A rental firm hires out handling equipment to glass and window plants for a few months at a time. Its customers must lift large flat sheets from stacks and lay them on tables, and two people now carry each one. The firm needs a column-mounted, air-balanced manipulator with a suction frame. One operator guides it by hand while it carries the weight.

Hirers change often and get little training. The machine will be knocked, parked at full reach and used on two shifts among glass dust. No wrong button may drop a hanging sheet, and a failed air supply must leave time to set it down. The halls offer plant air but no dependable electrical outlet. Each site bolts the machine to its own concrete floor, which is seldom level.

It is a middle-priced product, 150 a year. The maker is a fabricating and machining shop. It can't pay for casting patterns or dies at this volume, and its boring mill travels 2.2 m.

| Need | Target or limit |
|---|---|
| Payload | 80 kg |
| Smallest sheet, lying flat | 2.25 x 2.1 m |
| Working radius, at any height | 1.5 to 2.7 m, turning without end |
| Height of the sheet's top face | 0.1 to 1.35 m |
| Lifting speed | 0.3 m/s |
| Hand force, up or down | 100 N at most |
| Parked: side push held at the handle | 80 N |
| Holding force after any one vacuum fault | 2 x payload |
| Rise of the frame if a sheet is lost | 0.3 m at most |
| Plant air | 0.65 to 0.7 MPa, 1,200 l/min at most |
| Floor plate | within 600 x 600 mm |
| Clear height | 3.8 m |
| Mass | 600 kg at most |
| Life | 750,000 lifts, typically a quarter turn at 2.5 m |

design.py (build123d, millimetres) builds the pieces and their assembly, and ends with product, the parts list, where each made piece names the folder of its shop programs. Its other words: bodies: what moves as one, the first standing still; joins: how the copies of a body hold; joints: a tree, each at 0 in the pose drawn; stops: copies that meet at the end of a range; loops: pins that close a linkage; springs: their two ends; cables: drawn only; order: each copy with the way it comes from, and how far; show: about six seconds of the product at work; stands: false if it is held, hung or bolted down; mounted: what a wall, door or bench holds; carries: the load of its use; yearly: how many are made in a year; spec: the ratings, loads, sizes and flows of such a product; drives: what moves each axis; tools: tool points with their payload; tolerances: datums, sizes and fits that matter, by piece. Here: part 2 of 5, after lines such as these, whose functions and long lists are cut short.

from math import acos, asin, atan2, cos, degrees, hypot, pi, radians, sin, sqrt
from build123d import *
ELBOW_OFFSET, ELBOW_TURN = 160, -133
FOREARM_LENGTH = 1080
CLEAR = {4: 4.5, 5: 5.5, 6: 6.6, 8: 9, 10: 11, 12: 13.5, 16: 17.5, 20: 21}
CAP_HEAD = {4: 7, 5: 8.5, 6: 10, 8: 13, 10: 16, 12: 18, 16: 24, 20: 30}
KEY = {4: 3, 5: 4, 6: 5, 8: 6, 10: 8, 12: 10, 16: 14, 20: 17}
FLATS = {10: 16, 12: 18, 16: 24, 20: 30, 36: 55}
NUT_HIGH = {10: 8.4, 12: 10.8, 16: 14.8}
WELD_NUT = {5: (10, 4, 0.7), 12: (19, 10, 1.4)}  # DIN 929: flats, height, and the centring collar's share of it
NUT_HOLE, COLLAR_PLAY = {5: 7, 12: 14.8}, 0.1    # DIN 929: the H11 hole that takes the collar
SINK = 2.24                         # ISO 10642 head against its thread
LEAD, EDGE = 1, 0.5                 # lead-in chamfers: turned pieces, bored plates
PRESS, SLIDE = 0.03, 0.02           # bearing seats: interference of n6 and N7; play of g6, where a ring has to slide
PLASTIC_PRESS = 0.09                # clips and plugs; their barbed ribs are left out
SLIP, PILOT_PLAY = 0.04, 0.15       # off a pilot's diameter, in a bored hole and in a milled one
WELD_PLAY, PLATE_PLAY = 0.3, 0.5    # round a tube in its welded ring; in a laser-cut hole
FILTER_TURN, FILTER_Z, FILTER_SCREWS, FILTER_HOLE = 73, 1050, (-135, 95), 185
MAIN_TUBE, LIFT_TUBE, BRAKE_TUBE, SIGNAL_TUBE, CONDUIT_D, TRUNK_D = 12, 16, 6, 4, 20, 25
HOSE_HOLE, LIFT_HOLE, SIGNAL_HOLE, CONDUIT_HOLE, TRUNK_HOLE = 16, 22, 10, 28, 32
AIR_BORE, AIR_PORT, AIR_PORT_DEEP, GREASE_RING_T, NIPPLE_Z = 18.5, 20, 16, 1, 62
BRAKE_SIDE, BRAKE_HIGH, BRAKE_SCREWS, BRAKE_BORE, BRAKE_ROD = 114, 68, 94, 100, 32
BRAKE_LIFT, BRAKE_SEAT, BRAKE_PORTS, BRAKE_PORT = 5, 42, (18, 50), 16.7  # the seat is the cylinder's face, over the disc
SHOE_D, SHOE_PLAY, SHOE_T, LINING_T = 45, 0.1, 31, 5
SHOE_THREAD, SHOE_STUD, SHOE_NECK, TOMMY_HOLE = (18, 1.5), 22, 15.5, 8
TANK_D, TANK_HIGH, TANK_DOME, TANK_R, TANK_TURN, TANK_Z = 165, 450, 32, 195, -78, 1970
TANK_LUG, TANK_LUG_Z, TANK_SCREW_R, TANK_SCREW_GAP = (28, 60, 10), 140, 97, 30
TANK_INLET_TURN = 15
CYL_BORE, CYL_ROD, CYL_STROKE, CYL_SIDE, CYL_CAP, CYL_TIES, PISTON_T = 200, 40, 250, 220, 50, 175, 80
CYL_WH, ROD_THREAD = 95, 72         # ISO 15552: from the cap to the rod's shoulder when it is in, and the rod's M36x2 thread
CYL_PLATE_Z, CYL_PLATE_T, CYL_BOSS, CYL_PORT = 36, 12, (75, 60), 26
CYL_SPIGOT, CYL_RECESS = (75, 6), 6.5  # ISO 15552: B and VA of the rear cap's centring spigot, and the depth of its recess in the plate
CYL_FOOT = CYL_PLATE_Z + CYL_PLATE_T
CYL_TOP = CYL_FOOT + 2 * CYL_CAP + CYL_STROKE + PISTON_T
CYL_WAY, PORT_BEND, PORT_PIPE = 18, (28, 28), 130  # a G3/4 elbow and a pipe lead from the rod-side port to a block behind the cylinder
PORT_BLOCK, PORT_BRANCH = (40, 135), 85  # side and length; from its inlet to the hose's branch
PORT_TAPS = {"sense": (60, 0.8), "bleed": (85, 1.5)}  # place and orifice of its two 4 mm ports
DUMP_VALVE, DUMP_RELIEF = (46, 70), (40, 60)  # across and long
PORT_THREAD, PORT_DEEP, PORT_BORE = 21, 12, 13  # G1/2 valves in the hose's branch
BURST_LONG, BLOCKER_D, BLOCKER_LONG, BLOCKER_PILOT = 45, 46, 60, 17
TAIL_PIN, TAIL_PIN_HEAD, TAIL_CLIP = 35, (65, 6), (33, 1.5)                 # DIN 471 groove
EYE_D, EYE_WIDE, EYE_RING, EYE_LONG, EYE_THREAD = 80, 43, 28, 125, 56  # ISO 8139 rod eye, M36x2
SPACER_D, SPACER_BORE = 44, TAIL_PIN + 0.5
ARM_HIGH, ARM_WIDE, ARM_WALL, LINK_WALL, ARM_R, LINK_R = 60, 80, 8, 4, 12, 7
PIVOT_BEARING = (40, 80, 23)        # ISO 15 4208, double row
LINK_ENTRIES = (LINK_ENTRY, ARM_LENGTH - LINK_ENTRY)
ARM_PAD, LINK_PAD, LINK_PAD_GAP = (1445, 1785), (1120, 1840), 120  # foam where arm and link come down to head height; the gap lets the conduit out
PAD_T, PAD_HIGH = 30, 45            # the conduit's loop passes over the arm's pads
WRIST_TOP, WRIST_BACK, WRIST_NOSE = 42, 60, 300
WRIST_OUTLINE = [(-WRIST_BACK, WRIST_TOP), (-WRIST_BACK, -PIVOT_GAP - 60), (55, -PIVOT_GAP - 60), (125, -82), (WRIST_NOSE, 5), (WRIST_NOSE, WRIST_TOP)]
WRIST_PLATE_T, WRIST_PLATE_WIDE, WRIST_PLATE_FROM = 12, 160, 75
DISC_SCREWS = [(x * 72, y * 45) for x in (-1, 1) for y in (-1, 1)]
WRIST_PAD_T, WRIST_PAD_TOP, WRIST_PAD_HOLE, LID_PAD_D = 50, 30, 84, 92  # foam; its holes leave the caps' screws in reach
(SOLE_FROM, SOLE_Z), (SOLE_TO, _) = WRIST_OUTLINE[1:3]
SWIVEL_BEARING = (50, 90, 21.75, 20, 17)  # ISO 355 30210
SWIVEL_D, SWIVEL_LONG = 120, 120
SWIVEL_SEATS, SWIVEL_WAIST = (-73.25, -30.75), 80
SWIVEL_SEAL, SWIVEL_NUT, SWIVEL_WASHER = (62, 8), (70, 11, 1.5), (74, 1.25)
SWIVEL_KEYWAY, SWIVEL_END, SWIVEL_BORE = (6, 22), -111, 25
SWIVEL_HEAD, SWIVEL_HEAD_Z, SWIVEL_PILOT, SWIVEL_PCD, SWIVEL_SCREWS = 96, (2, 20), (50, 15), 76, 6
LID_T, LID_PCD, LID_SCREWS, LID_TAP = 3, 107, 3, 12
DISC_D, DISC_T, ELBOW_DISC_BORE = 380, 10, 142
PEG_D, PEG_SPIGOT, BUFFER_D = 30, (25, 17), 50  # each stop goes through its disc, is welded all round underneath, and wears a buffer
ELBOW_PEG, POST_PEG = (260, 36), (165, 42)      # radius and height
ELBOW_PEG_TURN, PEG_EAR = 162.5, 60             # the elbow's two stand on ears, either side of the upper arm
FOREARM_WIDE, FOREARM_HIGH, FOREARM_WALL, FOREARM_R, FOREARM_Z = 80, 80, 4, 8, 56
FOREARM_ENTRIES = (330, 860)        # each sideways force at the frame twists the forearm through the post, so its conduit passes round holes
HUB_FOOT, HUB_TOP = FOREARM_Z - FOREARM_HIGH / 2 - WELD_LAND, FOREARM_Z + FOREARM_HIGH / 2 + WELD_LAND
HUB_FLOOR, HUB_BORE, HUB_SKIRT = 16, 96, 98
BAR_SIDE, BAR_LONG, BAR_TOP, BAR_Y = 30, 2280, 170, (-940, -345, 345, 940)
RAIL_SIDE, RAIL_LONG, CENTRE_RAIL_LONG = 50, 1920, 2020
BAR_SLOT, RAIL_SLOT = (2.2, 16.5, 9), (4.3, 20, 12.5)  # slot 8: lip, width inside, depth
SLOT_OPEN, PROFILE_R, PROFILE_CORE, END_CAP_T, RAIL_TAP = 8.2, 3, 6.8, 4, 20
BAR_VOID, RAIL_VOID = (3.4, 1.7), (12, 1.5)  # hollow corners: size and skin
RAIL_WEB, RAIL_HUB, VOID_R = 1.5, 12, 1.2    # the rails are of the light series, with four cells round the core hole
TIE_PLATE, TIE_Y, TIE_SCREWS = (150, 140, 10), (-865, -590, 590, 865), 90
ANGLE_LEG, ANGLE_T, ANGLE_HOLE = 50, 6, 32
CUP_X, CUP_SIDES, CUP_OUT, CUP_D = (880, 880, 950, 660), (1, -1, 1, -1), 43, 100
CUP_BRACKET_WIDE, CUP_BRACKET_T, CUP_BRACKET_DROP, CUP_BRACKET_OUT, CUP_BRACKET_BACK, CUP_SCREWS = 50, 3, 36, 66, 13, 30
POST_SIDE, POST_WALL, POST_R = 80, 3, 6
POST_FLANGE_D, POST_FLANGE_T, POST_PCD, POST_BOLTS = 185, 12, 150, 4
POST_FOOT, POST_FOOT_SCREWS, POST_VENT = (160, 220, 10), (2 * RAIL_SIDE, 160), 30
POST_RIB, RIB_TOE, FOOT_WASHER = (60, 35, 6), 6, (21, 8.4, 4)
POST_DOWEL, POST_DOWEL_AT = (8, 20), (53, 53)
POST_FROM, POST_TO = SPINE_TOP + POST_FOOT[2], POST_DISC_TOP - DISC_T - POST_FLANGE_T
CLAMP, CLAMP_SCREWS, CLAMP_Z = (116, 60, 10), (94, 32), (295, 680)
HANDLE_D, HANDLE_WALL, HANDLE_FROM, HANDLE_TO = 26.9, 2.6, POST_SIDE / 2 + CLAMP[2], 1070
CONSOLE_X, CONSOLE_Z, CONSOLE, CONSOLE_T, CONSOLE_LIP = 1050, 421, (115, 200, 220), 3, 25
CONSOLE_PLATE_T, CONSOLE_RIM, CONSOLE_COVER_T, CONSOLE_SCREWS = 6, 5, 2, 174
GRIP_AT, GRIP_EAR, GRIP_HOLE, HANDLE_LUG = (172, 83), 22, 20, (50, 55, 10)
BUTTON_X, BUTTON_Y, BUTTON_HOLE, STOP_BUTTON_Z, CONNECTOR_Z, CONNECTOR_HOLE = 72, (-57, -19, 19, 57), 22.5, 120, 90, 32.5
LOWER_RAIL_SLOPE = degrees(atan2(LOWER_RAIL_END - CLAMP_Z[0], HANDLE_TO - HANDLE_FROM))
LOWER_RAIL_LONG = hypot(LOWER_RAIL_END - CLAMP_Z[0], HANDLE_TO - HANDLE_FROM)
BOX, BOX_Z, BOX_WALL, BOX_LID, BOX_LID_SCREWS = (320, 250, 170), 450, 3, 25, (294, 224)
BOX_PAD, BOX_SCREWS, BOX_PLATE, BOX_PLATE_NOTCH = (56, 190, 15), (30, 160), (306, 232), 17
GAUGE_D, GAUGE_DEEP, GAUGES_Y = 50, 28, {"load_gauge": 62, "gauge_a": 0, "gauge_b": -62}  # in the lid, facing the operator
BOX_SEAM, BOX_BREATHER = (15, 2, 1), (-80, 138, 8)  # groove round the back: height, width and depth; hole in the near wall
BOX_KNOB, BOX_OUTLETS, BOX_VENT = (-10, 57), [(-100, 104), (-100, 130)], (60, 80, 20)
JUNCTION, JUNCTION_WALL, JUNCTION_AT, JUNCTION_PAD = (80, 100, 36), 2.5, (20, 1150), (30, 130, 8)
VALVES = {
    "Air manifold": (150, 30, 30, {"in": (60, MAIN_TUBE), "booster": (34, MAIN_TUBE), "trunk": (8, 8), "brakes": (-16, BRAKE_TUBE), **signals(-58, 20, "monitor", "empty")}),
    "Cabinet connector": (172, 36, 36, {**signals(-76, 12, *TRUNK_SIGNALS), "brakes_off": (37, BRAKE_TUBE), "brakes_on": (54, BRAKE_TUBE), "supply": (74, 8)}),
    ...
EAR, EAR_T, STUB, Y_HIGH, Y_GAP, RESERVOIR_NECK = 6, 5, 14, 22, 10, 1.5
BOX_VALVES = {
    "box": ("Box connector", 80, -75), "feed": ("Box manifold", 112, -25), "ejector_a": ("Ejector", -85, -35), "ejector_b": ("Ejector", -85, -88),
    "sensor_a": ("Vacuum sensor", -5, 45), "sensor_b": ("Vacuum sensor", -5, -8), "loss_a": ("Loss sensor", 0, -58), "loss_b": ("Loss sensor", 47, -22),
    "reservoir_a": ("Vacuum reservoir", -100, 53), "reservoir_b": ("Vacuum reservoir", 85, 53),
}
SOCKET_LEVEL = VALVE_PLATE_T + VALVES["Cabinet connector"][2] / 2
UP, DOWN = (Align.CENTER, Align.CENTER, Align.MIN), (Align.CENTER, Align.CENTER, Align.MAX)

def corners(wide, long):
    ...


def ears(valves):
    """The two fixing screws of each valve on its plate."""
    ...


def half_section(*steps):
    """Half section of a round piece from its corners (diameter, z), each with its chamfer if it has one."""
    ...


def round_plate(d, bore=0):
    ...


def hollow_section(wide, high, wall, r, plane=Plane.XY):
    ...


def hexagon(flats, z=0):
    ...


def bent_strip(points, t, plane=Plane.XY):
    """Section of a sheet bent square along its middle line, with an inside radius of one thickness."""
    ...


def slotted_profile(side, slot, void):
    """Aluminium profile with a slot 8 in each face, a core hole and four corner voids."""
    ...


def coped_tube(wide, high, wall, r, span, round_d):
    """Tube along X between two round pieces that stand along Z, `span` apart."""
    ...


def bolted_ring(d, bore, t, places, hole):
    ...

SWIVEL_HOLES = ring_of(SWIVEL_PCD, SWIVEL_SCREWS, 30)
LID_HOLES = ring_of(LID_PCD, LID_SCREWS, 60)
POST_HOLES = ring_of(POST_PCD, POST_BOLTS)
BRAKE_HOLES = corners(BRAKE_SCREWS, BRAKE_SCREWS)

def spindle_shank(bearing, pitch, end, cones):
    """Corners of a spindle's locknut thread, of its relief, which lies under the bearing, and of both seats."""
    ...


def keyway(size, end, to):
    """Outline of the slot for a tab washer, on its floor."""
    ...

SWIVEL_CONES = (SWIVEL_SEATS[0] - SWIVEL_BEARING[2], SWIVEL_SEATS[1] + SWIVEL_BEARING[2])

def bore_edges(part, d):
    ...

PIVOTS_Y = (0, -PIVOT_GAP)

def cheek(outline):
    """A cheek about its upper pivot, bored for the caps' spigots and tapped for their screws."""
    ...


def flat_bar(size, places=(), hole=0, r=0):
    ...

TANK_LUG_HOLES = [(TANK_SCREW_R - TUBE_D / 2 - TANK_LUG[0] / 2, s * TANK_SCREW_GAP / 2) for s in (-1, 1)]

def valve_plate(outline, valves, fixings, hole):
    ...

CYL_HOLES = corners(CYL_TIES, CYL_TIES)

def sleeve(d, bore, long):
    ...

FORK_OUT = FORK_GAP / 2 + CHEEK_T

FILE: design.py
def make_link_pad():
    """A trough about the link's axis; one wall is open where the conduit comes out."""
    start, end = LINK_PAD
    with BuildPart() as pad:
        with Locations((0, 0, -ARM_HIGH / 2 - PAD_T)):
            Box(end - start, ARM_WIDE + 2 * PAD_T, PAD_HIGH + PAD_T, align=UP)
        with Locations((0, 0, -ARM_HIGH / 2)):
            Box(end, ARM_WIDE + PLATE_PLAY, ARM_HIGH, align=UP, mode=Mode.SUBTRACT)
        with Locations((LINK_ENTRIES[1] - (start + end) / 2, 0, -ARM_HIGH / 2)):
            Box(LINK_PAD_GAP, ARM_WIDE, ARM_HIGH, align=(Align.CENTER, Align.MAX, Align.MIN), mode=Mode.SUBTRACT)
    return pad.part


# ==== Wrist, swivels and forearm

def make_wrist_cheek():
    with BuildSketch() as outline:
        Polygon(*WRIST_OUTLINE, align=None)
        fillet(outline.vertices().group_by(Axis.Y)[0], 40)
        fillet([v for v in outline.vertices() if (v.X, v.Y) in (WRIST_OUTLINE[0], WRIST_OUTLINE[3])], 25)
    return cheek(outline.sketch)


def make_wrist_pad():
    with BuildPart() as pad:
        with BuildSketch():
            Polygon(*[(x, min(z, WRIST_PAD_TOP)) for x, z in WRIST_OUTLINE], align=None)
            with Locations(*[(0, y) for y in PIVOTS_Y]):
                Circle(WRIST_PAD_HOLE / 2, mode=Mode.SUBTRACT)
        extrude(amount=WRIST_PAD_T)
    return pad.part


def make_wrist_sole():
    return flat_bar((SOLE_TO - SOLE_FROM, 2 * (FORK_OUT + WRIST_PAD_T), WRIST_PAD_T))


def make_wrist_plate():
    with BuildPart() as plate:
        with BuildSketch():
            with Locations(((WRIST_PLATE_FROM + WRIST_NOSE) / 2 - ELBOW_OFFSET, 0)):
                RectangleRounded(WRIST_NOSE - WRIST_PLATE_FROM, WRIST_PLATE_WIDE, 5)
        extrude(amount=WRIST_PLATE_T)
        Hole((SWIVEL_D + WELD_PLAY) / 2)
        with Locations(*DISC_SCREWS):
            Hole(10 / 2)
    return plate.part


def make_swivel_housing():
    seat, (low, high) = SWIVEL_BEARING[1] - PRESS, SWIVEL_SEATS
    with BuildPart() as housing:
        revolve(half_section((seat, -SWIVEL_LONG, LEAD), (SWIVEL_D, -SWIVEL_LONG, EDGE), (SWIVEL_D, 0, EDGE), (seat, 0, LEAD), (seat, high), (SWIVEL_WAIST, high), (SWIVEL_WAIST, low), (seat, low)), Axis.Z)
        with Locations(*[Pos(x, y, -SWIVEL_LONG) * Rot(180, 0, 0) for x, y in LID_HOLES]):
            Hole(5 / 2, LID_TAP)
    return housing.part


def make_swivel_spindle():
    neck, (under, over) = SWIVEL_SEAL[0], SWIVEL_HEAD_Z
    pilot, top = SWIVEL_PILOT[0] - SLIP, over + SWIVEL_PILOT[1]
    with BuildPart() as spindle:
        revolve(half_section((SWIVEL_BORE, SWIVEL_END), *spindle_shank(SWIVEL_BEARING, SWIVEL_NUT[2], SWIVEL_END, SWIVEL_CONES), (neck, SWIVEL_CONES[1], LEAD), (neck, under),
                             (SWIVEL_HEAD, under, EDGE), (SWIVEL_HEAD, over, EDGE), (pilot, over), (pilot, top, LEAD), (SWIVEL_BORE, top)), Axis.Z)
        with Locations(*[(x, y, over) for x, y in SWIVEL_HOLES]):
            Hole(10 / 2, over - under)
        extrude(keyway(SWIVEL_KEYWAY, SWIVEL_END, SWIVEL_CONES[0]), 10, mode=Mode.SUBTRACT)
    return spindle.part


def make_swivel_lid():
    return bolted_ring(SWIVEL_D, 0, LID_T, LID_HOLES, CLEAR[5])


ELBOW_PEGS = [(ELBOW_PEG[0] * cos(radians(ELBOW_PEG_TURN)), s * ELBOW_PEG[0] * sin(radians(ELBOW_PEG_TURN))) for s in (-1, 1)]
DISC_DOWEL = (POST_DOWEL_AT[0], -POST_DOWEL_AT[1])


def make_elbow_disc():
    with BuildPart() as disc:
        with BuildSketch():
            Circle(DISC_D / 2)
            for x, y in ELBOW_PEGS:
                SlotCenterPoint((-DISC_D / 2, y), (x, y), PEG_EAR)
            Circle(ELBOW_DISC_BORE / 2, mode=Mode.SUBTRACT)
        extrude(amount=DISC_T)
        with Locations(*[(x, y, DISC_T) for x, y in DISC_SCREWS]):
            CounterSinkHole(CLEAR[10] / 2, SINK * 10 / 2, counter_sink_angle=90)
        with Locations(*ELBOW_PEGS):
            Hole((PEG_SPIGOT[0] + WELD_PLAY) / 2)
    return disc.part


def make_post_disc():
    """Its face at z = DISC_T lies on the post's flange."""
    with BuildPart() as disc:
        extrude(round_plate(DISC_D, SWIVEL_PILOT[0]), DISC_T)
        chamfer(bore_edges(disc, SWIVEL_PILOT[0]), EDGE)
        with Locations(*[(x, y, DISC_T) for x, y in SWIVEL_HOLES]):
            CounterSinkHole(CLEAR[10] / 2, SINK * 10 / 2, counter_sink_angle=90)
        with Locations(*POST_HOLES):
            Hole(NUT_HOLE[12] / 2)
        with Locations(DISC_DOWEL):
            Hole(POST_DOWEL[0] / 2)
        with Locations((-POST_PEG[0], 0)):
            Hole((PEG_SPIGOT[0] + WELD_PLAY) / 2)
    return disc.part


def stop_peg(high):
    """Its shoulder stands on the disc at z = 0."""
    spigot, long = PEG_SPIGOT
    with BuildPart() as peg:
        revolve(half_section((0, -long), (spigot, -long, EDGE), (spigot, 0), (PEG_D, 0), (PEG_D, high, LEAD), (0, high)), Axis.Z)
    return peg.part


def make_elbow_stop():
    return stop_peg(ELBOW_PEG[1])


def make_post_stop():
    return stop_peg(POST_PEG[1])


def make_elbow_hub():
    """It sits on the spindle's head, and its skirt reaches down round it."""
    seat, pilot = SWIVEL_HEAD_Z[1], SWIVEL_PILOT[0]
    with BuildPart() as hub:
        revolve(half_section((pilot, seat, LEAD), (HUB_SKIRT, seat), (HUB_SKIRT, HUB_FOOT, LEAD), (SWIVEL_D, HUB_FOOT, EDGE), (SWIVEL_D, HUB_TOP, EDGE), (HUB_BORE, HUB_TOP, EDGE),
                             (HUB_BORE, seat + HUB_FLOOR), (pilot, seat + HUB_FLOOR)), Axis.Z)
        with Locations(*[(x, y, seat + HUB_FLOOR) for x, y in SWIVEL_HOLES]):
            Hole(CLEAR[10] / 2, HUB_FLOOR)
        with Locations(*[(x, y, HUB_TOP) for x, y in LID_HOLES]):
            Hole(5 / 2, LID_TAP)
    return hub.part


def make_forearm():
    with BuildPart() as forearm:
        add(coped_tube(FOREARM_WIDE, FOREARM_HIGH, FOREARM_WALL, FOREARM_R, FOREARM_LENGTH, SWIVEL_D))
        with Locations(*[Pos(x, -FOREARM_WIDE / 2) * Rot(90, 0, 0) for x in FOREARM_ENTRIES]):  # the conduit runs inside
            Hole(TRUNK_HOLE / 2, FOREARM_WALL)
    return forearm.part


# ==== Post and handle

JUNCTION_SCREWS = [(0, s * (JUNCTION[1] / 2 + EAR)) for s in (-1, 1)]
POST_FOOT_HOLES, CLAMP_HOLES, BOX_HOLES = corners(*POST_FOOT_SCREWS), corners(*CLAMP_SCREWS), corners(*BOX_SCREWS)


def make_post():
    with BuildPart() as post:
        extrude(hollow_section(POST_SIDE, POST_SIDE, POST_WALL, POST_R), POST_TO - POST_FROM)
    return post.part


def make_post_flange():
    with BuildPart() as flange:
        add(bolted_ring(POST_FLANGE_D, SWIVEL_PILOT[0], POST_FLANGE_T, POST_HOLES, CLEAR[12]))
        chamfer(bore_edges(flange, SWIVEL_PILOT[0]), EDGE)
        with Locations(POST_DOWEL_AT):
            Hole(POST_DOWEL[0] / 2)
    return flange.part


def make_post_foot():
    with BuildPart() as foot:
        add(flat_bar(POST_FOOT, POST_FOOT_HOLES, CLEAR[8], 10))
        Hole(POST_VENT / 2)
    return foot.part


def make_post_rib():
    long, high, t = POST_RIB
    with BuildPart() as rib:
        with BuildSketch():
            Polygon((RIB_TOE, 0), (long, 0), (long, RIB_TOE), (RIB_TOE, high), (0, high), (0, RIB_TOE), align=None)
        extrude(amount=t)
    return rib.part


def make_box_pad():
    return flat_bar(BOX_PAD, BOX_HOLES, 6)


def make_junction_pad():
    return flat_bar(JUNCTION_PAD, JUNCTION_SCREWS, 5)


def make_box_plate():
    with BuildSketch() as outline:
        Rectangle(*BOX_PLATE)
        with Locations(*corners(*BOX_PLATE)):
            RectangleRounded(2 * BOX_PLATE_NOTCH, 2 * BOX_PLATE_NOTCH, 5, mode=Mode.SUBTRACT)
    return valve_plate(outline.sketch, BOX_VALVES, BOX_HOLES, CLEAR[6])


def make_rail_plate():
    return flat_bar(CLAMP, CLAMP_HOLES, 8, 4)


def make_clamp_plate():
    return flat_bar(CLAMP, CLAMP_HOLES, CLEAR[8], 4)


UPPER_RAIL_LONG = HANDLE_TO - HANDLE_FROM
HANDLE_VENT, HANDLE_VENT_AT = 4, 60  # weld vents


def handle_tube(long, mitre=0):
    """Tube along X with parallel end cuts."""
    with BuildPart() as tube:
        with BuildSketch(Plane.YZ.offset(-HANDLE_D)):
            add(round_plate(HANDLE_D, HANDLE_D - 2 * HANDLE_WALL))
        extrude(amount=long + 2 * HANDLE_D)
        across = (cos(radians(mitre)), 0, -sin(radians(mitre)))
        split(bisect_by=Plane((0, 0, 0), z_dir=across), keep=Keep.TOP)
        split(bisect_by=Plane((long, 0, 0), z_dir=across), keep=Keep.BOTTOM)
        with Locations(Pos(HANDLE_VENT_AT, 0, -HANDLE_D / 2) * Rot(180, 0, 0)):
            Hole(HANDLE_VENT / 2, HANDLE_D / 4)
    return tube.part


def make_upper_rail():
    return handle_tube(UPPER_RAIL_LONG)


def make_lower_rail():
    return handle_tube(LOWER_RAIL_LONG, LOWER_RAIL_SLOPE)


def make_grip():
    return handle_tube(CONSOLE[2])


def make_handle_lug():
    with BuildPart() as plate:
        with BuildSketch() as outline:
            Rectangle(*HANDLE_LUG[:2], align=(Align.CENTER, Align.MIN))
            fillet(outline.vertices().group_by(Axis.Y)[-1], 20)
        extrude(amount=HANDLE_LUG[2])
    return plate.part


def make_console():
    """Folded about Z; open toward the post, where two lips take the cover."""
    deep, half, t = CONSOLE[0] - CONSOLE_T / 2, (CONSOLE[1] - CONSOLE_T) / 2, CONSOLE_T
    side = [(t / 2, CONSOLE[1] / 2 - CONSOLE_LIP), (t / 2, half), (deep, half)]
    with BuildPart() as shell:
        extrude(bent_strip([*side, *[(x, -y) for x, y in side[::-1]]], t), CONSOLE[2])
        with Locations(Pos(CONSOLE[0], 0, STOP_BUTTON_Z) * Rot(0, 90, 0)):
            Hole(BUTTON_HOLE / 2, t)
        with Locations(*[Pos(0, s * CONSOLE_SCREWS / 2, CONSOLE[2] / 2) * Rot(0, -90, 0) for s in (-1, 1)]):
            Hole(NUT_HOLE[5] / 2, t)
    return shell.part


def console_plate(buttons):
    half = CONSOLE[1] / 2 + CONSOLE_RIM
    with BuildPart() as plate:
        with BuildSketch() as outline:
            with Locations((-CONSOLE_RIM, 0)):
                Rectangle(GRIP_AT[0] + GRIP_EAR + CONSOLE_RIM, 2 * half, align=(Align.MIN, Align.CENTER))
            with Locations((CONSOLE[0] + 3 * CONSOLE_RIM, 0)):
                Rectangle(GRIP_AT[0], 2 * (GRIP_AT[1] - GRIP_EAR), align=(Align.MIN, Align.CENTER), mode=Mode.SUBTRACT)
            fillet(outline.vertices().filter_by_position(Axis.X, CONSOLE[0], 2 * GRIP_AT[0]), GRIP_EAR - 2)
            fillet(outline.vertices().group_by(Axis.X)[0], CONSOLE_RIM)
        extrude(amount=CONSOLE_PLATE_T)
        with Locations(*[(GRIP_AT[0], s * GRIP_AT[1]) for s in (-1, 1)]):  # the grips are open at both ends
            Hole(GRIP_HOLE / 2)
        for y in buttons:
            with Locations((BUTTON_X, y)):
                Hole(BUTTON_HOLE / 2)
    return plate.part


def make_console_top():
    return console_plate(BUTTON_Y)


def make_console_bottom():
    return console_plate(())


def make_console_cover():
    with BuildPart() as cover:
        add(flat_bar((CONSOLE[1] - 4, CONSOLE[2] - 12, CONSOLE_COVER_T), [(s * CONSOLE_SCREWS / 2, 0) for s in (-1, 1)], CLEAR[5], 3))
        with Locations((0, CONNECTOR_Z - CONSOLE[2] / 2)):
            Hole(CONNECTOR_HOLE / 2)
    return cover.part


# ==== Suction frame

TIE_HOLES = [(x * RAIL_SIDE, y * TIE_SCREWS / 2) for x in (-1, 0, 1) for y in (-1, 1)]


def profile_length(side, slot, void, long):
    with BuildPart() as bar:
        extrude(slotted_profile(side, slot, void), long / 2, both=True)
    return bar.part


def make_crossbar():
    return profile_length(BAR_SIDE, BAR_SLOT, BAR_VOID, BAR_LONG)


def rail_length(long):
    core = RAIL_SIDE - 2 * (RAIL_SLOT[2] + RAIL_WEB)
    with BuildPart() as rail:
        add(profile_length(RAIL_SIDE, RAIL_SLOT, RAIL_VOID, long))
        with BuildSketch() as cells:
            Rectangle(core, core)
            Circle(RAIL_HUB / 2, mode=Mode.SUBTRACT)
            Rectangle(core, RAIL_WEB, mode=Mode.SUBTRACT)
            Rectangle(RAIL_WEB, core, mode=Mode.SUBTRACT)
            fillet(cells.vertices(), VOID_R)
        extrude(amount=long / 2, both=True, mode=Mode.SUBTRACT)
    return rail.part


def make_side_rail():
    return rail_length(RAIL_LONG)


def make_centre_rail():
    with BuildPart() as rail:
        add(rail_length(CENTRE_RAIL_LONG))
        with Locations(*[Rot(turn, 0, 0) * Pos(0, 0, CENTRE_RAIL_LONG / 2) for turn in (0, 180)]):
            Hole(8 / 2, RAIL_TAP)
    return rail.part


def make_tie_plate():
    with BuildPart() as plate:
        add(flat_bar(TIE_PLATE, r=3))
        with Locations(*[(x, y, TIE_PLATE[2]) for x, y in TIE_HOLES]):
            CounterSinkHole(CLEAR[8] / 2, SINK * 8 / 2, counter_sink_angle=90)
    return plate.part


def make_bar_angle():
    """Cut from angle along Y; its corner lies where bar and rail meet."""
    with BuildPart() as angle:
        with BuildSketch(Plane.XZ):
            Polygon((0, 0), (ANGLE_LEG, 0), (ANGLE_LEG, ANGLE_T), (ANGLE_T, ANGLE_T), (ANGLE_T, ANGLE_LEG), (0, ANGLE_LEG), align=None)
        extrude(amount=BAR_SIDE / 2, both=True)
        with Locations((ANGLE_HOLE, 0, ANGLE_T)):
            Hole(CLEAR[6] / 2, ANGLE_T)
        with Locations(Pos(ANGLE_T, 0, RAIL_SIDE / 2) * Rot(0, 90, 0)):
            Hole(CLEAR[8] / 2, ANGLE_T)
    return angle.part


def make_cup_bracket():
    """Its origin lies on the middle of the bar's top; it hangs down the bar's +Y side."""
    t, web = CUP_BRACKET_T, (BAR_SIDE + CUP_BRACKET_T) / 2
    low = t / 2 - CUP_BRACKET_DROP
    with BuildPart() as bracket:
        extrude(bent_strip([(-CUP_BRACKET_BACK, t / 2), (web, t / 2), (web, low), (CUP_BRACKET_OUT, low)], t, Plane.YZ), CUP_BRACKET_WIDE / 2, both=True)
        for x in (-CUP_SCREWS / 2, CUP_SCREWS / 2):
            with Locations(Pos(x, 0, t), Pos(x, web + t / 2, -BAR_SIDE / 2) * Rot(-90, 0, 0)):
                Hole(CLEAR[6] / 2, t)
        with Locations((0, CUP_OUT, low + t / 2)):
            Hole(CLEAR[20] / 2, t)
    return bracket.part


# ==== Bought: fasteners

def make_cap_screw(d, long):
    with BuildPart() as screw:
        revolve(half_section((0, -long), (d, -long, 0.5), (d, 0), (CAP_HEAD[d], 0), (CAP_HEAD[d], d, d / 10), (0, d)), Axis.Z)
        extrude(hexagon(KEY[d], d), -0.55 * d, mode=Mode.SUBTRACT)
    return screw.part


def make_sunk_screw(d, long):
    with BuildPart() as screw:
        revolve(half_section((0, -long), (d, -long, 0.5), (d, -(SINK - 1) * d / 2), (SINK * d, 0), (0, 0)), Axis.Z)
        extrude(hexagon(0.6 * d), -0.4 * d, mode=Mode.SUBTRACT)
    return screw.part


def make_hex_bolt(d, long):
    with BuildPart() as bolt:
        revolve(half_section((0, -long), (d, -long, 0.6), (d, 0), (0, 0)), Axis.Z)
        extrude(hexagon(FLATS[d]), 0.625 * d)
    return bolt.part


def make_tapping_screw():
    with BuildPart() as screw:
        revolve(half_section((0, -9.5), (0.8, -9.5), (4.2, -6.1), (4.2, 0), (8, 0), (8, 3.4, 1.4), (0, 3.4)), Axis.Z)
    return screw.part


def make_nut(d, high=0, flats=0):
    with BuildPart() as nut:
        extrude(hexagon(flats or FLATS[d]), high or NUT_HIGH[d])
        Hole(d / 2)
    return nut.part


def make_weld_nut(d):
    """As welded down on z = 0, with its collar in the plate."""
    flats, high, collar = WELD_NUT[d]
    with BuildPart() as nut:
        extrude(hexagon(flats), high - collar)
        Cylinder((NUT_HOLE[d] - COLLAR_PLAY) / 2, collar, align=DOWN)
        Hole(d / 2)
    return nut.part


def make_lock_nut(d):
    high = NUT_HIGH[d]
    with BuildPart() as nut:
        extrude(hexagon(FLATS[d]), high)
        with Locations((0, 0, high)):
            Cone(0.47 * FLATS[d], 0.4 * FLATS[d], 0.3 * d, align=UP)
        Hole(d / 2)
    return nut.part


def make_ring(d, bore, t):
    with BuildPart() as ring:
        extrude(round_plate(d, bore), t)
    return ring.part


def make_anchor():  # the length that is bonded into the floor is left out
    with BuildPart() as stud:
        revolve(half_section((0, -50), (16, -50), (16, 0, 0.6), (0, 0)), Axis.Z)
    return stud.part


def make_dowel(d, long):
    with BuildPart() as pin:
        revolve(half_section((0, 0), (d, 0, d / 10), (d, long, d / 10), (0, long)), Axis.Z)
    return pin.part


def make_circlip(clip):
    with BuildPart() as ring:
        extrude(round_plate(clip[0] + 8, clip[0]), clip[1])
        with Locations((clip[0] / 2, 0)):
            Box(12, 3, 5, mode=Mode.SUBTRACT)
    return ring.part


SLOT_NUT_T, SLOT_NUT_BEVEL = {6: 4.8, 8: 7.9}, {6: 2, 8: 3.5}


def make_slot_nut(slot, d, gap=0):
    """Lies along X under the lips of a slot whose face is z = 0; two threads `gap` apart, or one."""
    lip, wide, _ = slot
    under, bevel = lip + SLOT_NUT_T[d], SLOT_NUT_BEVEL[d]
    nose = [(3.9, -lip), (3.9, -0.5)] if d < 8 else []
    with BuildPart() as nut:
        with BuildSketch(Plane.YZ):
            half = [(wide / 2 - 1 - bevel, -under), (wide / 2 - 1, bevel - under), (wide / 2 - 1, -lip), *nose]
            Polygon(*half, *[(-x, y) for x, y in half[::-1]], align=None)
        extrude(amount=gap / 2 + 9, both=True)
        with Locations(*{(-gap / 2, 0), (gap / 2, 0)}):
            Hole(d / 2)
    return nut.part


# ==== Bought: bearings, seals and rubber

def race(bearing, z):
    """Diameter of a tapered bearing's outer race, z above the back of its cup."""
    bore, outside, _, _, cup = bearing
    return outside - (outside - bore) * (0.27 - 0.19 * z / cup)


def make_cup_ring(bearing):
    _, outside, _, _, cup = bearing
    with BuildPart() as ring:
        revolve(half_section((race(bearing, 0), 0), (outside, 0, LEAD), (outside, cup), (race(bearing, cup), cup)), Axis.Z)
    return ring.part


def make_cone(bearing):  # rollers and cage as one ring
    bore, outside, wide, cone, cup = bearing
    small, rib = wide - cone, bore + 0.42 * (outside - bore)
    with BuildPart() as ring:
        revolve(half_section((bore, small), (rib - 8, small), (race(bearing, small + 3) - 0.05, small + 3), (race(bearing, cup) - 0.05, cup), (rib, wide - 2), (rib, wide), (bore, wide, LEAD)), Axis.Z)
    return ring.part


def make_ball_ring(outer):  # both rows of balls, cage and seals are part of the inner ring
    bore, outside, wide = PIVOT_BEARING
    track = [(outside - 11, 0.5), (outside - 11, wide / 2 - 4), (outside - 8, wide / 2), (outside - 11, wide / 2 + 4), (outside - 11, wide - 0.5)]
    with BuildPart() as ring:
        if outer:
            revolve(half_section((outside - 11, 0), (outside, 0, LEAD), (outside, wide, LEAD), (outside - 11, wide), *track[-2:0:-1]), Axis.Z)
        else:
            revolve(half_section((bore, 0, EDGE), (bore + 12, 0), (bore + 12, 0.5), *[(d - 0.05, z) for d, z in track], (bore + 12, wide - 0.5), (bore + 12, wide), (bore, wide, EDGE)), Axis.Z)
    return ring.part


def make_lip_seal(seal, outside):
    shaft, wide = seal
    with BuildPart() as ring:
        revolve(half_section((outside, 0), (shaft + 3, 0), (shaft - 0.4, -0.7 * wide), (shaft + 4, -0.9 * wide), (shaft + 7, -2), (outside - 4, -2), (outside - 4, -wide), (outside, -wide, EDGE)), Axis.Z)
    return ring.part


def make_locknut(d, nut):
    """KM nut; its face at z = 0 bears on the tab washer."""
    outside, high, _ = nut
    with BuildPart() as ring:
        revolve(half_section((d, 0), (outside, 0, 2), (outside, -high, EDGE), (d, -high)), Axis.Z)
        with PolarLocations(outside / 2, 4):
            Box(7, 8, 3 * high, mode=Mode.SUBTRACT)
    return ring.part


def make_tab_washer(d, washer, nut, slot):
    """MB washer: one tab in the spindle's slot, one bent into the nut."""
    outside, t = washer
    with BuildPart() as ring:
        extrude(round_plate(nut[0] - 4, d + 0.2), -t)
        with PolarLocations(nut[0] / 2 - 4, 12, 15):
            Box((outside - nut[0]) / 2 + 4, 6, t, align=(Align.MIN, Align.CENTER, Align.MAX))
        with Locations((slot[1] + 0.5, 0)):
            Box(6, slot[0] - 0.4, t, align=(Align.MIN, Align.CENTER, Align.MAX))
        with Locations((-nut[0] / 2 + 2.5, 0)):
            Box(t, 7, t + 5, align=DOWN)
    return ring.part


def make_buffer(high):
    """It is stretched over its stop."""
    return sleeve(BUFFER_D, PEG_D - 0.5, high)


def make_grommet(tube, hole, wall):
    """Its groove runs from z = 0 down to -wall."""
    with BuildPart() as grommet:
        revolve(half_section((tube + 0.4, 2), (hole + 3, 2, 0.8), (hole + 3, 0), (hole, 0), (hole, -wall), (hole + 2, -wall), (hole, -wall - 2), (tube + 0.4, -wall - 2)), Axis.Z)
    return grommet.part


def make_nipple():
    with BuildPart() as nipple:
        revolve(half_section((2, -7), (8, -7), (8, 5), (4.5, 5), (4.5, 8), (6.5, 10), (4.5, 13), (2, 13)), Axis.Z)
        extrude(hexagon(10), 5)
    return nipple.part


# ==== Bought: cylinders and tank

def make_lift_cylinder():
    caps = (CYL_FOOT, CYL_TOP - CYL_CAP)
    with BuildPart() as body:
        for z in caps:
            with BuildSketch(Plane.XY.offset(z)):
                RectangleRounded(CYL_SIDE, CYL_SIDE, 6)
            extrude(amount=CYL_CAP)
        with BuildSketch(Plane.XY.offset(CYL_FOOT + CYL_CAP)):
            add(round_plate(CYL_BORE + 10, CYL_BORE))
            with Locations(*CYL_HOLES):
                Circle(8)
        extrude(amount=CYL_STROKE + PISTON_T)
        revolve(half_section((0, CYL_TOP), (CYL_BOSS[0], CYL_TOP), (CYL_BOSS[0], CYL_TOP + CYL_BOSS[1] - 12), (CYL_BOSS[0] - 15, CYL_TOP + CYL_BOSS[1]), (0, CYL_TOP + CYL_BOSS[1])), Axis.Z)
        with Locations((0, 0, CYL_FOOT)):
            Cylinder((CYL_SPIGOT[0] - PILOT_PLAY) / 2, CYL_SPIGOT[1], align=DOWN)
        with Locations((0, 0, CYL_TOP + CYL_BOSS[1])):
            Hole((CYL_ROD + 0.1) / 2, CYL_BOSS[1] + CYL_CAP)
        with Locations(*[Pos(x, y, CYL_FOOT) * Rot(180, 0, 0) for x, y in CYL_HOLES]):
            Hole(16 / 2, 28)
        with Locations(*[(x, y, CYL_TOP) for x, y in CYL_HOLES]):
            Hole(14, 4)
        for z, inward in zip(caps, (0, 180)):  # G3/4 ports and their ways into the barrel
            with Locations(Pos(-CYL_SIDE / 2, 0, z + CYL_CAP / 2) * Rot(0, -90, 0)):
                Hole(CYL_PORT / 2, 36)
            with Locations(Pos(-CYL_SIDE / 2, -40, z + CYL_CAP / 2) * Rot(0, -90, 0)):  # cushion screw
                Hole(6, 4)
            with Locations(Pos(-CYL_BORE / 2 + 16, 0, z + CYL_CAP / 2) * Rot(inward, 0, 0)):
                Cylinder(CYL_WAY / 2, CYL_CAP / 2, align=UP, mode=Mode.SUBTRACT)
    return body.part


PISTON_TOP = CYL_TOP - CYL_CAP
ROD_TIP = CYL_TOP + CYL_WH + CYL_STROKE + ROD_THREAD


def make_piston_rod():
    d, low, shoulder = CYL_BORE - 0.1, PISTON_TOP - PISTON_T, ROD_TIP - ROD_THREAD
    with BuildPart() as rod:
        revolve(half_section((0, low), (d - 3, low), (d - 3, low + 12), (d, low + 12), (d, low + 30), (d - 3, low + 30), (d - 3, low + 50), (d, low + 50), (d, low + 64), (d - 3, low + 64),
                             (d - 3, PISTON_TOP), (CYL_ROD, PISTON_TOP), (CYL_ROD, shoulder), (36, shoulder), (36, ROD_TIP, 2), (0, ROD_TIP)), Axis.Z)
    return rod.part


def make_rod_end():
    """Eye along Y at the origin, shank toward -Z."""
    with BuildPart() as eye:
        revolve(half_section((0, -EYE_LONG), (58, -EYE_LONG, 2), (58, 20 - EYE_LONG), (47, 28 - EYE_LONG), (47, -55), (EYE_RING - 2, -32), (0, -32)), Axis.Z)
        with Locations(Rot(90, 0, 0)):
            Cylinder(EYE_D / 2, EYE_RING)
            Cylinder(SPACER_D / 2, EYE_WIDE)
            Hole(TAIL_PIN / 2)
        with Locations(Pos(0, 0, -EYE_LONG) * Rot(180, 0, 0)):
            Hole(36 / 2, EYE_THREAD)
    return eye.part


BRAKE_PISTON, BRAKE_SINK, ROD_TAP = (22, 44), 11, 24
ROD_FOOT = LINING_T + SHOE_T - BRAKE_SEAT

def make_brake_cylinder():
    with BuildPart() as body:
        with BuildSketch():
            RectangleRounded(BRAKE_SIDE, BRAKE_SIDE, 8)
            with PolarLocations(BRAKE_SIDE / 2, 4):  # sensor grooves
                with Locations((0, -30), (0, 30)):
                    Rectangle(8, 6, mode=Mode.SUBTRACT)
        extrude(amount=BRAKE_HIGH)
        revolve(half_section((0, 0), (BRAKE_ROD + 0.1, 0), (BRAKE_ROD + 0.1, 15), (BRAKE_BORE, 15), (BRAKE_BORE, BRAKE_PISTON[1] + BRAKE_LIFT), (0, BRAKE_PISTON[1] + BRAKE_LIFT)), Axis.Z, mode=Mode.SUBTRACT)
        with Locations(*[(x, y, BRAKE_HIGH) for x, y in BRAKE_HOLES]):
            CounterBoreHole(CLEAR[10] / 2, 8.5, BRAKE_SINK)
        with Locations(*[Pos(x, -BRAKE_SIDE / 2, z) * Rot(90, 0, 0) for x, z in zip((-12, 12), BRAKE_PORTS)]):
            Hole(BRAKE_PORT / 2, 5.5)
    return body.part


def make_brake_piston():
    (low, high), stud = BRAKE_PISTON, SHOE_THREAD[0]
    with BuildPart() as piston:
        revolve(half_section((0, ROD_FOOT + ROD_TAP), (stud, ROD_FOOT + ROD_TAP), (stud, ROD_FOOT), (BRAKE_ROD, ROD_FOOT, 1), (BRAKE_ROD, low), (BRAKE_BORE - 0.1, low), (BRAKE_BORE - 0.1, high), (0, high)), Axis.Z)
    return piston.part


def tank_section(r, half, dome):
    with BuildSketch(Plane.XZ) as section:
        Rectangle(r, 2 * (half - dome), align=(Align.MIN, Align.CENTER))
        with Locations((0, dome - half), (0, half - dome)):
            Ellipse(r, dome)
        Rectangle(2 * r, 3 * half, align=(Align.MAX, Align.CENTER), mode=Mode.SUBTRACT)
    return section.sketch


def make_tank():
    """Upright about its middle; its two lugs point along -X, to the mast."""
    # Its relief valve and drain cock are left out
    r, half, t = TANK_D / 2, TANK_HIGH / 2, 2.5
    inlet = Rot(0, 0, TANK_INLET_TURN) * Pos(r + 6, 0, 0) * Rot(0, 90, 0)
    with BuildPart() as tank:
        revolve(tank_section(r, half, TANK_DOME), Axis.Z)
        with Locations((0, 0, TANK_DOME + 6 - half), (0, 0, half - TANK_DOME - 6)):  # weld seams
            Cylinder(r + 1, 5)
        with Locations(*[(-r + 2, TANK_LUG[2] / 2, s * TANK_LUG_Z) for s in (-1, 1)]):
            Box(TANK_R - r + 2 - TANK_SCREW_R + 9, 6, TANK_LUG[1], align=(Align.MAX, Align.MIN, Align.CENTER))
        with Locations(Pos(0, 0, half + 5), Pos(0, 0, -half - 5) * Rot(180, 0, 0), inlet):
            Cylinder(12, 12, align=DOWN)
        revolve(tank_section(r - t, half - t, TANK_DOME - t), Axis.Z, mode=Mode.SUBTRACT)
        with Locations(Pos(0, 0, half + 5), inlet):
            Hole(13 / 2, 14)
        with Locations(*[Pos(TANK_SCREW_R - TANK_R, 0, s * TANK_LUG_Z + y) * Rot(90, 0, 0) for s in (-1, 1) for _, y in TANK_LUG_HOLES]):
            Cylinder(CLEAR[8] / 2, 30, mode=Mode.SUBTRACT)
    return tank.part


# ==== Bought: fittings and valves

def mouth(tube):
    """Where the tube ends in a push-in elbow: along X, and over its seat."""
    return tube + 8, 0, 10 + tube / 2


def make_elbow(thread, tube, long=5):
    x, _, z = mouth(tube)
    with BuildPart() as elbow:
        Cylinder(thread / 2, long, align=DOWN)
        extrude(hexagon(thread + 4), 5)
        Cylinder(tube / 2 + 3, z + tube / 2 + 4, align=UP)
        with Locations(Pos(x + 8, 0, z) * Rot(0, 90, 0)):
            Cylinder(tube / 2 + 2.8, x + 8, align=DOWN)
            Hole(tube / 2 + 0.1, 9)
            Hole(tube / 2 - 1.5, x + 8)
        with Locations((0, 0, z)):
            Cylinder(min(tube / 2 - 1.2, thread / 2 - 2.2), z + long, align=DOWN, mode=Mode.SUBTRACT)
    return elbow.part


def make_spindle_fitting():
    with BuildPart() as fitting:
        extrude(hexagon(24), 8)
        revolve(half_section((0, -12), (AIR_PORT, -12), (AIR_PORT, 0), (19, 0), (19, 24), (0, 24)), Axis.Z)
        with Locations((0, 0, 24)):
            CounterBoreHole(4.5, MAIN_TUBE / 2 + 0.1, 10)
    return fitting.part


def make_silencer():
    with BuildPart() as silencer:
        revolve(half_section((16, -12), (CYL_PORT, -12), (CYL_PORT, 8), (24, 30), (8, 30), (8, 36), (0, 36), (0, 24), (16, 24)), Axis.Z)
        extrude(hexagon(30), 8)
    return silencer.part


def make_cylinder_elbow():
    """Male end along -Z, female end along +X."""
    x, z = PORT_BEND
    with BuildPart() as elbow:
        Cylinder(CYL_PORT / 2, PORT_DEEP, align=DOWN)
        extrude(hexagon(36), 8)
        Cylinder(17, z + 18, align=UP)
        with Locations(Pos(x, 0, z) * Rot(0, 90, 0)):
            Cylinder(16, x, align=DOWN)
            CounterBoreHole(CYL_WAY / 2 - 0.5, CYL_PORT / 2, PORT_DEEP + 2, x)
        with Locations((0, 0, z + CYL_WAY / 2)):
            Hole(CYL_WAY / 2, z + CYL_WAY / 2 + PORT_DEEP)
    return elbow.part


BLOCK_HALF = PORT_BLOCK[0] / 2
BLOCK_INLET, BLOCK_END = Pos(0, -BLOCK_HALF, 0) * Rot(90, 0, 0), Pos(PORT_BLOCK[1] - BLOCK_HALF, 0, 0) * Rot(0, 90, 0)
BLOCK_BRANCH = Pos(PORT_BRANCH, 0, -BLOCK_HALF) * Rot(180, 0, 0)
BLOCK_TAPS = {name: Pos(x, BLOCK_HALF + STUB, 0) * Rot(-90, 0, 0) for name, (x, _) in PORT_TAPS.items()}


def make_port_block():
    """Its gallery runs along X, from the inlet at the origin to the dump valve."""
    side, long = PORT_BLOCK
    with BuildPart() as block:
        with Locations((-BLOCK_HALF, 0)):
            Box(long, side, side, align=(Align.MIN, Align.CENTER, Align.CENTER))
        fillet(block.edges().filter_by(Axis.X), 4)
        with Locations(BLOCK_END):
            CounterBoreHole(CYL_WAY / 2, CYL_PORT / 2, PORT_DEEP + 2, long - BLOCK_HALF + CYL_WAY / 2)
        with Locations(BLOCK_INLET):
            CounterBoreHole(CYL_WAY / 2 - 0.5, CYL_PORT / 2, PORT_DEEP + 2, BLOCK_HALF)
        with Locations(BLOCK_BRANCH):
            CounterBoreHole(PORT_BORE / 2, PORT_THREAD / 2, PORT_DEEP + 2, BLOCK_HALF)
        for name, (_, orifice) in PORT_TAPS.items():
            with Locations(BLOCK_TAPS[name]):
                Cylinder(SIGNAL_TUBE / 2 + 3, STUB, align=DOWN)
                CounterBoreHole(orifice / 2, SIGNAL_TUBE / 2 + 0.1, 10, STUB + BLOCK_HALF)
    return block.part


DUMP_PILOT = Pos(0, DUMP_VALVE[0] / 2 + STUB, DUMP_VALVE[1] / 2) * Rot(-90, 0, 0)


def make_dump_valve():
    side, long = DUMP_VALVE
    with BuildPart() as valve:
        Cylinder(CYL_PORT / 2, PORT_DEEP, align=DOWN)
        with BuildSketch():
            RectangleRounded(side, side, 5)
        extrude(amount=long)
        with Locations((0, 0, long)):
            CounterBoreHole(CYL_WAY / 2, CYL_PORT / 2, PORT_DEEP + 2)
        with Locations(DUMP_PILOT):
            Cylinder(SIGNAL_TUBE / 2 + 3, STUB, align=DOWN)
            Hole(SIGNAL_TUBE / 2 + 0.1, 10)
    return valve.part


def make_dump_relief():
    d, long = DUMP_RELIEF
    with BuildPart() as valve:
        revolve(half_section((CYL_WAY, -PORT_DEEP), (CYL_PORT, -PORT_DEEP), (CYL_PORT, 10), (d, 10, 2), (d, long - 12, 2), (16, long - 12), (16, long, 1), (0, long), (0, 24), (CYL_WAY, 24)), Axis.Z)
        with BuildSketch():
            add(hexagon(32))
            Circle(CYL_WAY / 2, mode=Mode.SUBTRACT)
        extrude(amount=10)
    return valve.part


def make_burst_valve():
    with BuildPart() as valve:
        Cylinder(PORT_THREAD / 2, PORT_DEEP, align=DOWN)
        extrude(hexagon(27), BURST_LONG)
        with Locations((0, 0, BURST_LONG)):
            CounterBoreHole(PORT_BORE / 2, PORT_THREAD / 2, PORT_DEEP + 2)
    return valve.part


BLOCKER_PORTS = {"in": (0, LIFT_TUBE), "pilot": (-BLOCKER_PILOT, SIGNAL_TUBE)}


def make_blocking_valve():
    with BuildPart() as valve:
        revolve(half_section((0, -PORT_DEEP), (PORT_THREAD, -PORT_DEEP), (PORT_THREAD, 0), (30, 0), (30, 10), (BLOCKER_D, 10, 3), (BLOCKER_D, BLOCKER_LONG), (0, BLOCKER_LONG)), Axis.Z)
        extrude(hexagon(32), 10)
        for y, tube in BLOCKER_PORTS.values():
            with Locations((0, y, BLOCKER_LONG + STUB)):
                Cylinder(tube / 2 + 3, STUB, align=DOWN)
                Hole(tube / 2 + 0.1, 10)
        Hole(PORT_BORE / 2)
    return valve.part


def make_union_rotor():
    with BuildPart() as rotor:
        extrude(hexagon(27), -10)
        revolve(half_section((0, 12), (AIR_PORT, 12), (AIR_PORT, -10), (17, -10), (17, -30), (26, -30), (26, -38), (17, -38), (17, -50), (0, -50)), Axis.Z)
        Hole(4.5)
    return rotor.part


UNION_LONG = 80


def make_union_body():
    socket = MAIN_TUBE + 0.2
    with BuildPart() as body:
        revolve(half_section((17.1, -11), (45, -11, 2), (45, -60, 2), (20, -60), (20, -UNION_LONG), (socket, -UNION_LONG), (socket, 10 - UNION_LONG), (9, 10 - UNION_LONG), (9, -50.1), (17.1, -50.1),
                             (17.1, -38.05), (26.1, -38.05), (26.1, -29.95), (17.1, -29.95)), Axis.Z)
    return body.part


FILTER_OUTLET = Pos(34, 33, 23 + STUB)


def make_filter_regulator():
    """Lockable shut-off valve with the supply's plug, and filter regulator with gauge, on one strap along Z."""
    with BuildPart() as unit:
        with Locations((0, 0, sum(FILTER_SCREWS) / 2)):
            Box(4, 24, FILTER_SCREWS[1] - FILTER_SCREWS[0] + 24, align=(Align.MIN, Align.CENTER, Align.CENTER))
        with Locations((4, -9, 0)):
            Box(56, 108, 46, align=(Align.MIN, Align.CENTER, Align.CENTER))
        with Locations((34, 0, 0)):
            Cylinder(18, 70, align=UP)
            Cylinder(22, 110, align=DOWN)
        with Locations((34, -45, 0)):
            Cylinder(14, 45, align=UP)
            Cylinder(6, 55, align=DOWN)
        with Locations(Pos(60, 0, 0) * Rot(0, 90, 0)):
            Cylinder(20, 18, align=UP)
        with Locations(FILTER_OUTLET):
            Cylinder(MAIN_TUBE / 2 + 3, STUB, align=DOWN)
            Hole(MAIN_TUBE / 2 + 0.1, 10)
        with Locations(*[Pos(4, 0, z) * Rot(0, 90, 0) for z in FILTER_SCREWS]):
            Hole(CLEAR[6] / 2, 4)
    return unit.part


CHECK_LONG, PIPE_D, PIPE_LONG, PIPE_THREAD, PIPE_BEND = 64, 13, 110, 9, 16


def make_pipe_elbow():
    """Male end along -Z, female end along +X."""
    with BuildPart() as elbow:
        Cylinder(PIPE_D / 2, PIPE_THREAD, align=DOWN)
        Cylinder(9, PIPE_BEND + 10, align=UP)
        with Locations(Pos(PIPE_BEND + 5, 0, PIPE_BEND) * Rot(0, 90, 0)):
            Cylinder(8.5, PIPE_BEND + 5, align=DOWN)
            CounterBoreHole(3.5, PIPE_D / 2, PIPE_THREAD + 2, PIPE_BEND + 5)
        with Locations((0, 0, PIPE_BEND + 4)):
            Hole(4, PIPE_BEND + 4 + PIPE_THREAD)
    return elbow.part


def make_check_valve():
    """A pipe thread at each end; the air comes in at the far one."""
    deep = PIPE_THREAD + 2
    with BuildPart() as valve:
        revolve(half_section((PIPE_D, 0), (19, 0, 1), (19, 17), (23, 17), (23, 47), (19, 47), (19, CHECK_LONG, 1), (PIPE_D, CHECK_LONG), (PIPE_D, CHECK_LONG - deep), (7, CHECK_LONG - deep),
                             (7, deep), (PIPE_D, deep)), Axis.Z)
    return valve.part


SUPPLY_TEE_LONG = 40
SUPPLY_BRANCH = Pos(22, 0, 16) * Rot(0, 90, 0)


def make_supply_tee():
    with BuildPart() as tee:
        Cylinder(PIPE_D / 2, PIPE_THREAD, align=DOWN)
        extrude(hexagon(19), 6)
        Cylinder(MAIN_TUBE / 2 + 3, SUPPLY_TEE_LONG, align=UP)
        with Locations(SUPPLY_BRANCH):
            Cylinder(SIGNAL_TUBE / 2 + 3, 20, align=DOWN)
            CounterBoreHole(1.2, SIGNAL_TUBE / 2 + 0.1, 10, 22)
        with Locations((0, 0, SUPPLY_TEE_LONG)):
            CounterBoreHole(4, MAIN_TUBE / 2 + 0.1, 10)
    return tee.part


def make_valve(name):
    long, wide, high, ports = VALVES[name]
    with BuildPart() as valve:
        if name == "Vacuum reservoir":
            revolve(half_section((0, 0), (wide, 0), (wide, high, 6), (0, high)), Axis.Z)
        else:
            Box(long, wide, high, align=UP)
        Box(14, wide + 4 * EAR, EAR_T, align=UP)
        with Locations(*ears([(name, 0, 0)])):
            Hole(CLEAR[5] / 2)
        for x, tube in ports.values():
            with Locations((x, 0, high + STUB)):
                Cylinder(tube / 2 + 3, STUB, align=DOWN)
                Hole(tube / 2 + 0.1, 10)
        if name == "Vacuum reservoir":
            revolve(half_section((0, 2), (wide - 4, 2), (wide - 4, high - 2, 5), (RESERVOIR_NECK, high - 2), (RESERVOIR_NECK, high + 5), (0, high + 5)), Axis.Z, mode=Mode.SUBTRACT)
        if name == "Pressure regulator":
            Cylinder(13, high + 28, align=UP)
        if name in SHEATHS:
            with Locations(Pos(-long / 2 - STUB, 0, high / 2) * Rot(0, -90, 0)):
                Cylinder(SHEATHS[name] / 2 + 4, STUB, align=DOWN)
                Hole(SHEATHS[name] / 2 + 0.1, 10)
    return valve.part


def make_branch():
    """Plug-in Y: its stem is gripped in a port, and its two sockets lie along Y."""
    with BuildPart() as branch:
        Cylinder((SIGNAL_TUBE + 0.2 + PLASTIC_PRESS) / 2, 6, align=DOWN)
        with BuildSketch():
            SlotCenterToCenter(Y_GAP, 9, rotation=90)
        extrude(amount=Y_HIGH)
        with Locations(*[(0, s * Y_GAP / 2, Y_HIGH) for s in (-1, 1)]):
            Hole(SIGNAL_TUBE / 2 + 0.1, 10)
    return branch.part


SHEATHS = {"Cabinet connector": TRUNK_D, "Box connector": CONDUIT_D}
JUNCTION_PORTS = [(20, 1, TRUNK_D), (-14, 1, BRAKE_TUBE), (-28, 1, BRAKE_TUBE), (20, -1, CONDUIT_D), (-20, -1, CONDUIT_D)]


def make_junction():
    """An empty box: the sheaths end in its glands, and their tubes run through it uncut. Its lid is drawn as part of it"""
    with BuildPart() as box:
        Box(*JUNCTION, align=UP)
        Box(10, JUNCTION[1] + 4 * EAR, EAR_T, align=UP)
        with Locations((0, 0, JUNCTION_WALL)):
            Box(*[side - 2 * JUNCTION_WALL for side in JUNCTION], align=UP, mode=Mode.SUBTRACT)
        with Locations(*JUNCTION_SCREWS):
            Hole(CLEAR[5] / 2)
        for x, end, tube in JUNCTION_PORTS:
            with Locations(Pos(x, end * (JUNCTION[1] / 2 + STUB), JUNCTION[2] / 2) * Rot(-90 * end, 0, 0)):
                Cylinder(tube / 2 + 2, STUB, align=DOWN)
                Hole(tube / 2 + 0.1, STUB + JUNCTION_WALL + 1)
    return box.part


def box_half(deep, lid):
    """Half of the moulded enclosure, standing on its outer face."""
    with BuildPart() as half:
        with BuildSketch():
            RectangleRounded(*BOX[:2], 10)
        extrude(amount=deep)
        fillet(half.edges().group_by(Axis.Z)[0], 4)
        with BuildSketch(Plane.XY.offset(BOX_WALL)):
            RectangleRounded(BOX[0] - 2 * BOX_WALL, BOX[1] - 2 * BOX_WALL, 7)
            with Locations(*corners(BOX_LID_SCREWS[0] + 6, BOX_LID_SCREWS[1] + 6)):
                RectangleRounded(22, 22, 6, mode=Mode.SUBTRACT)
        extrude(amount=deep, mode=Mode.SUBTRACT)
        if lid:
            with Locations(*[Pos(x, y) * Rot(180, 0, 0) for x, y in corners(*BOX_LID_SCREWS)]):
                CounterBoreHole(CLEAR[4] / 2, 4.5, deep - 8)
        else:
            with Locations(*[(x, y, deep) for x, y in corners(*BOX_LID_SCREWS)]):
                Hole(4 / 2, 16)
    return half.part


BOX_WALL_HOLES = [(Pos(BOX[0] / 2, BOX_VALVES["box"][2], BOX_WALL + SOCKET_LEVEL) * Rot(0, 90, 0), CONDUIT_HOLE), *[(Pos(x, -BOX[1] / 2, z) * Rot(90, 0, 0), HOSE_HOLE) for x, z in BOX_OUTLETS]]
KNOB_SEAT = Pos(BOX_KNOB[0], BOX[1] / 2, BOX_KNOB[1]) * Rot(-90, 0, 0)
VENT_SEAT = Pos(BOX_VENT[0], -BOX[1] / 2, BOX_VENT[1]) * Rot(90, 0, 0)  # lets the ejectors' exhaust out underneath
BREATHER_SEAT = Pos(-BOX[0] / 2, *BOX_BREATHER[:2]) * Rot(0, -90, 0)


def make_valve_box():
    with BuildPart() as box:
        add(box_half(BOX[2] - BOX_LID, False))
        with Locations(*[(x, y, BOX_WALL) for x, y in BOX_HOLES]):
            Hole(CLEAR[6] / 2, BOX_WALL)
        for place, d in [*BOX_WALL_HOLES, (KNOB_SEAT, 30.5), (VENT_SEAT, BOX_VENT[2]), (BREATHER_SEAT, BOX_BREATHER[2])]:
            with Locations(place):
                Hole(d / 2, BOX_WALL)
        with BuildSketch(Plane.XY.offset(BOX_SEAM[0])):
            Rectangle(*BOX[:2])
            RectangleRounded(BOX[0] - 2 * BOX_SEAM[2], BOX[1] - 2 * BOX_SEAM[2], 10 - BOX_SEAM[2], mode=Mode.SUBTRACT)
        extrude(amount=BOX_SEAM[1], mode=Mode.SUBTRACT)
    return box.part


def make_valve_box_lid():
    with BuildPart() as lid:
        add(box_half(BOX_LID, True))
        with Locations(*[(0, y) for y in GAUGES_Y.values()]):
            Hole(GAUGE_D / 2)
    return lid.part


def make_gauge():
    """The lid's face is z = 0; the port points along -Z."""
    body, barb = GAUGE_D - 0.2, GAUGE_D + 0.8
    with BuildPart() as gauge:
        revolve(half_section((0, -GAUGE_DEEP), (body, -GAUGE_DEEP), (body, -BOX_WALL - 4), (barb, -BOX_WALL), (body, -BOX_WALL), (body, 0), (GAUGE_D + 6, 0), (GAUGE_D + 6, 5, 1.5),
                             (GAUGE_D - 2, 5), (GAUGE_D - 2, 2), (0, 2)), Axis.Z)
        with Locations((0, 0, 2)):
            with PolarLocations(GAUGE_D / 2 - 5, 11, -45, 270, endpoint=True):
                Box(5, 0.8, 0.6, mode=Mode.SUBTRACT)
            with Locations(Rot(0, 0, 120)):
                Box(GAUGE_D / 2 - 9, 1.2, 1, align=(Align.MIN, Align.CENTER, Align.MIN))
        with Locations(Pos(0, 0, -GAUGE_DEEP - STUB) * Rot(180, 0, 0)):
            Cylinder(SIGNAL_TUBE / 2 + 3, STUB, align=DOWN)
            Hole(SIGNAL_TUBE / 2 + 0.1, 10)
    return gauge.part


REGULATOR_PORTS = {name: Pos(x, -20 - STUB, -32) * Rot(90, 0, 0) for name, x in (("in", 20), ("gauge", 0), ("out", -20))}
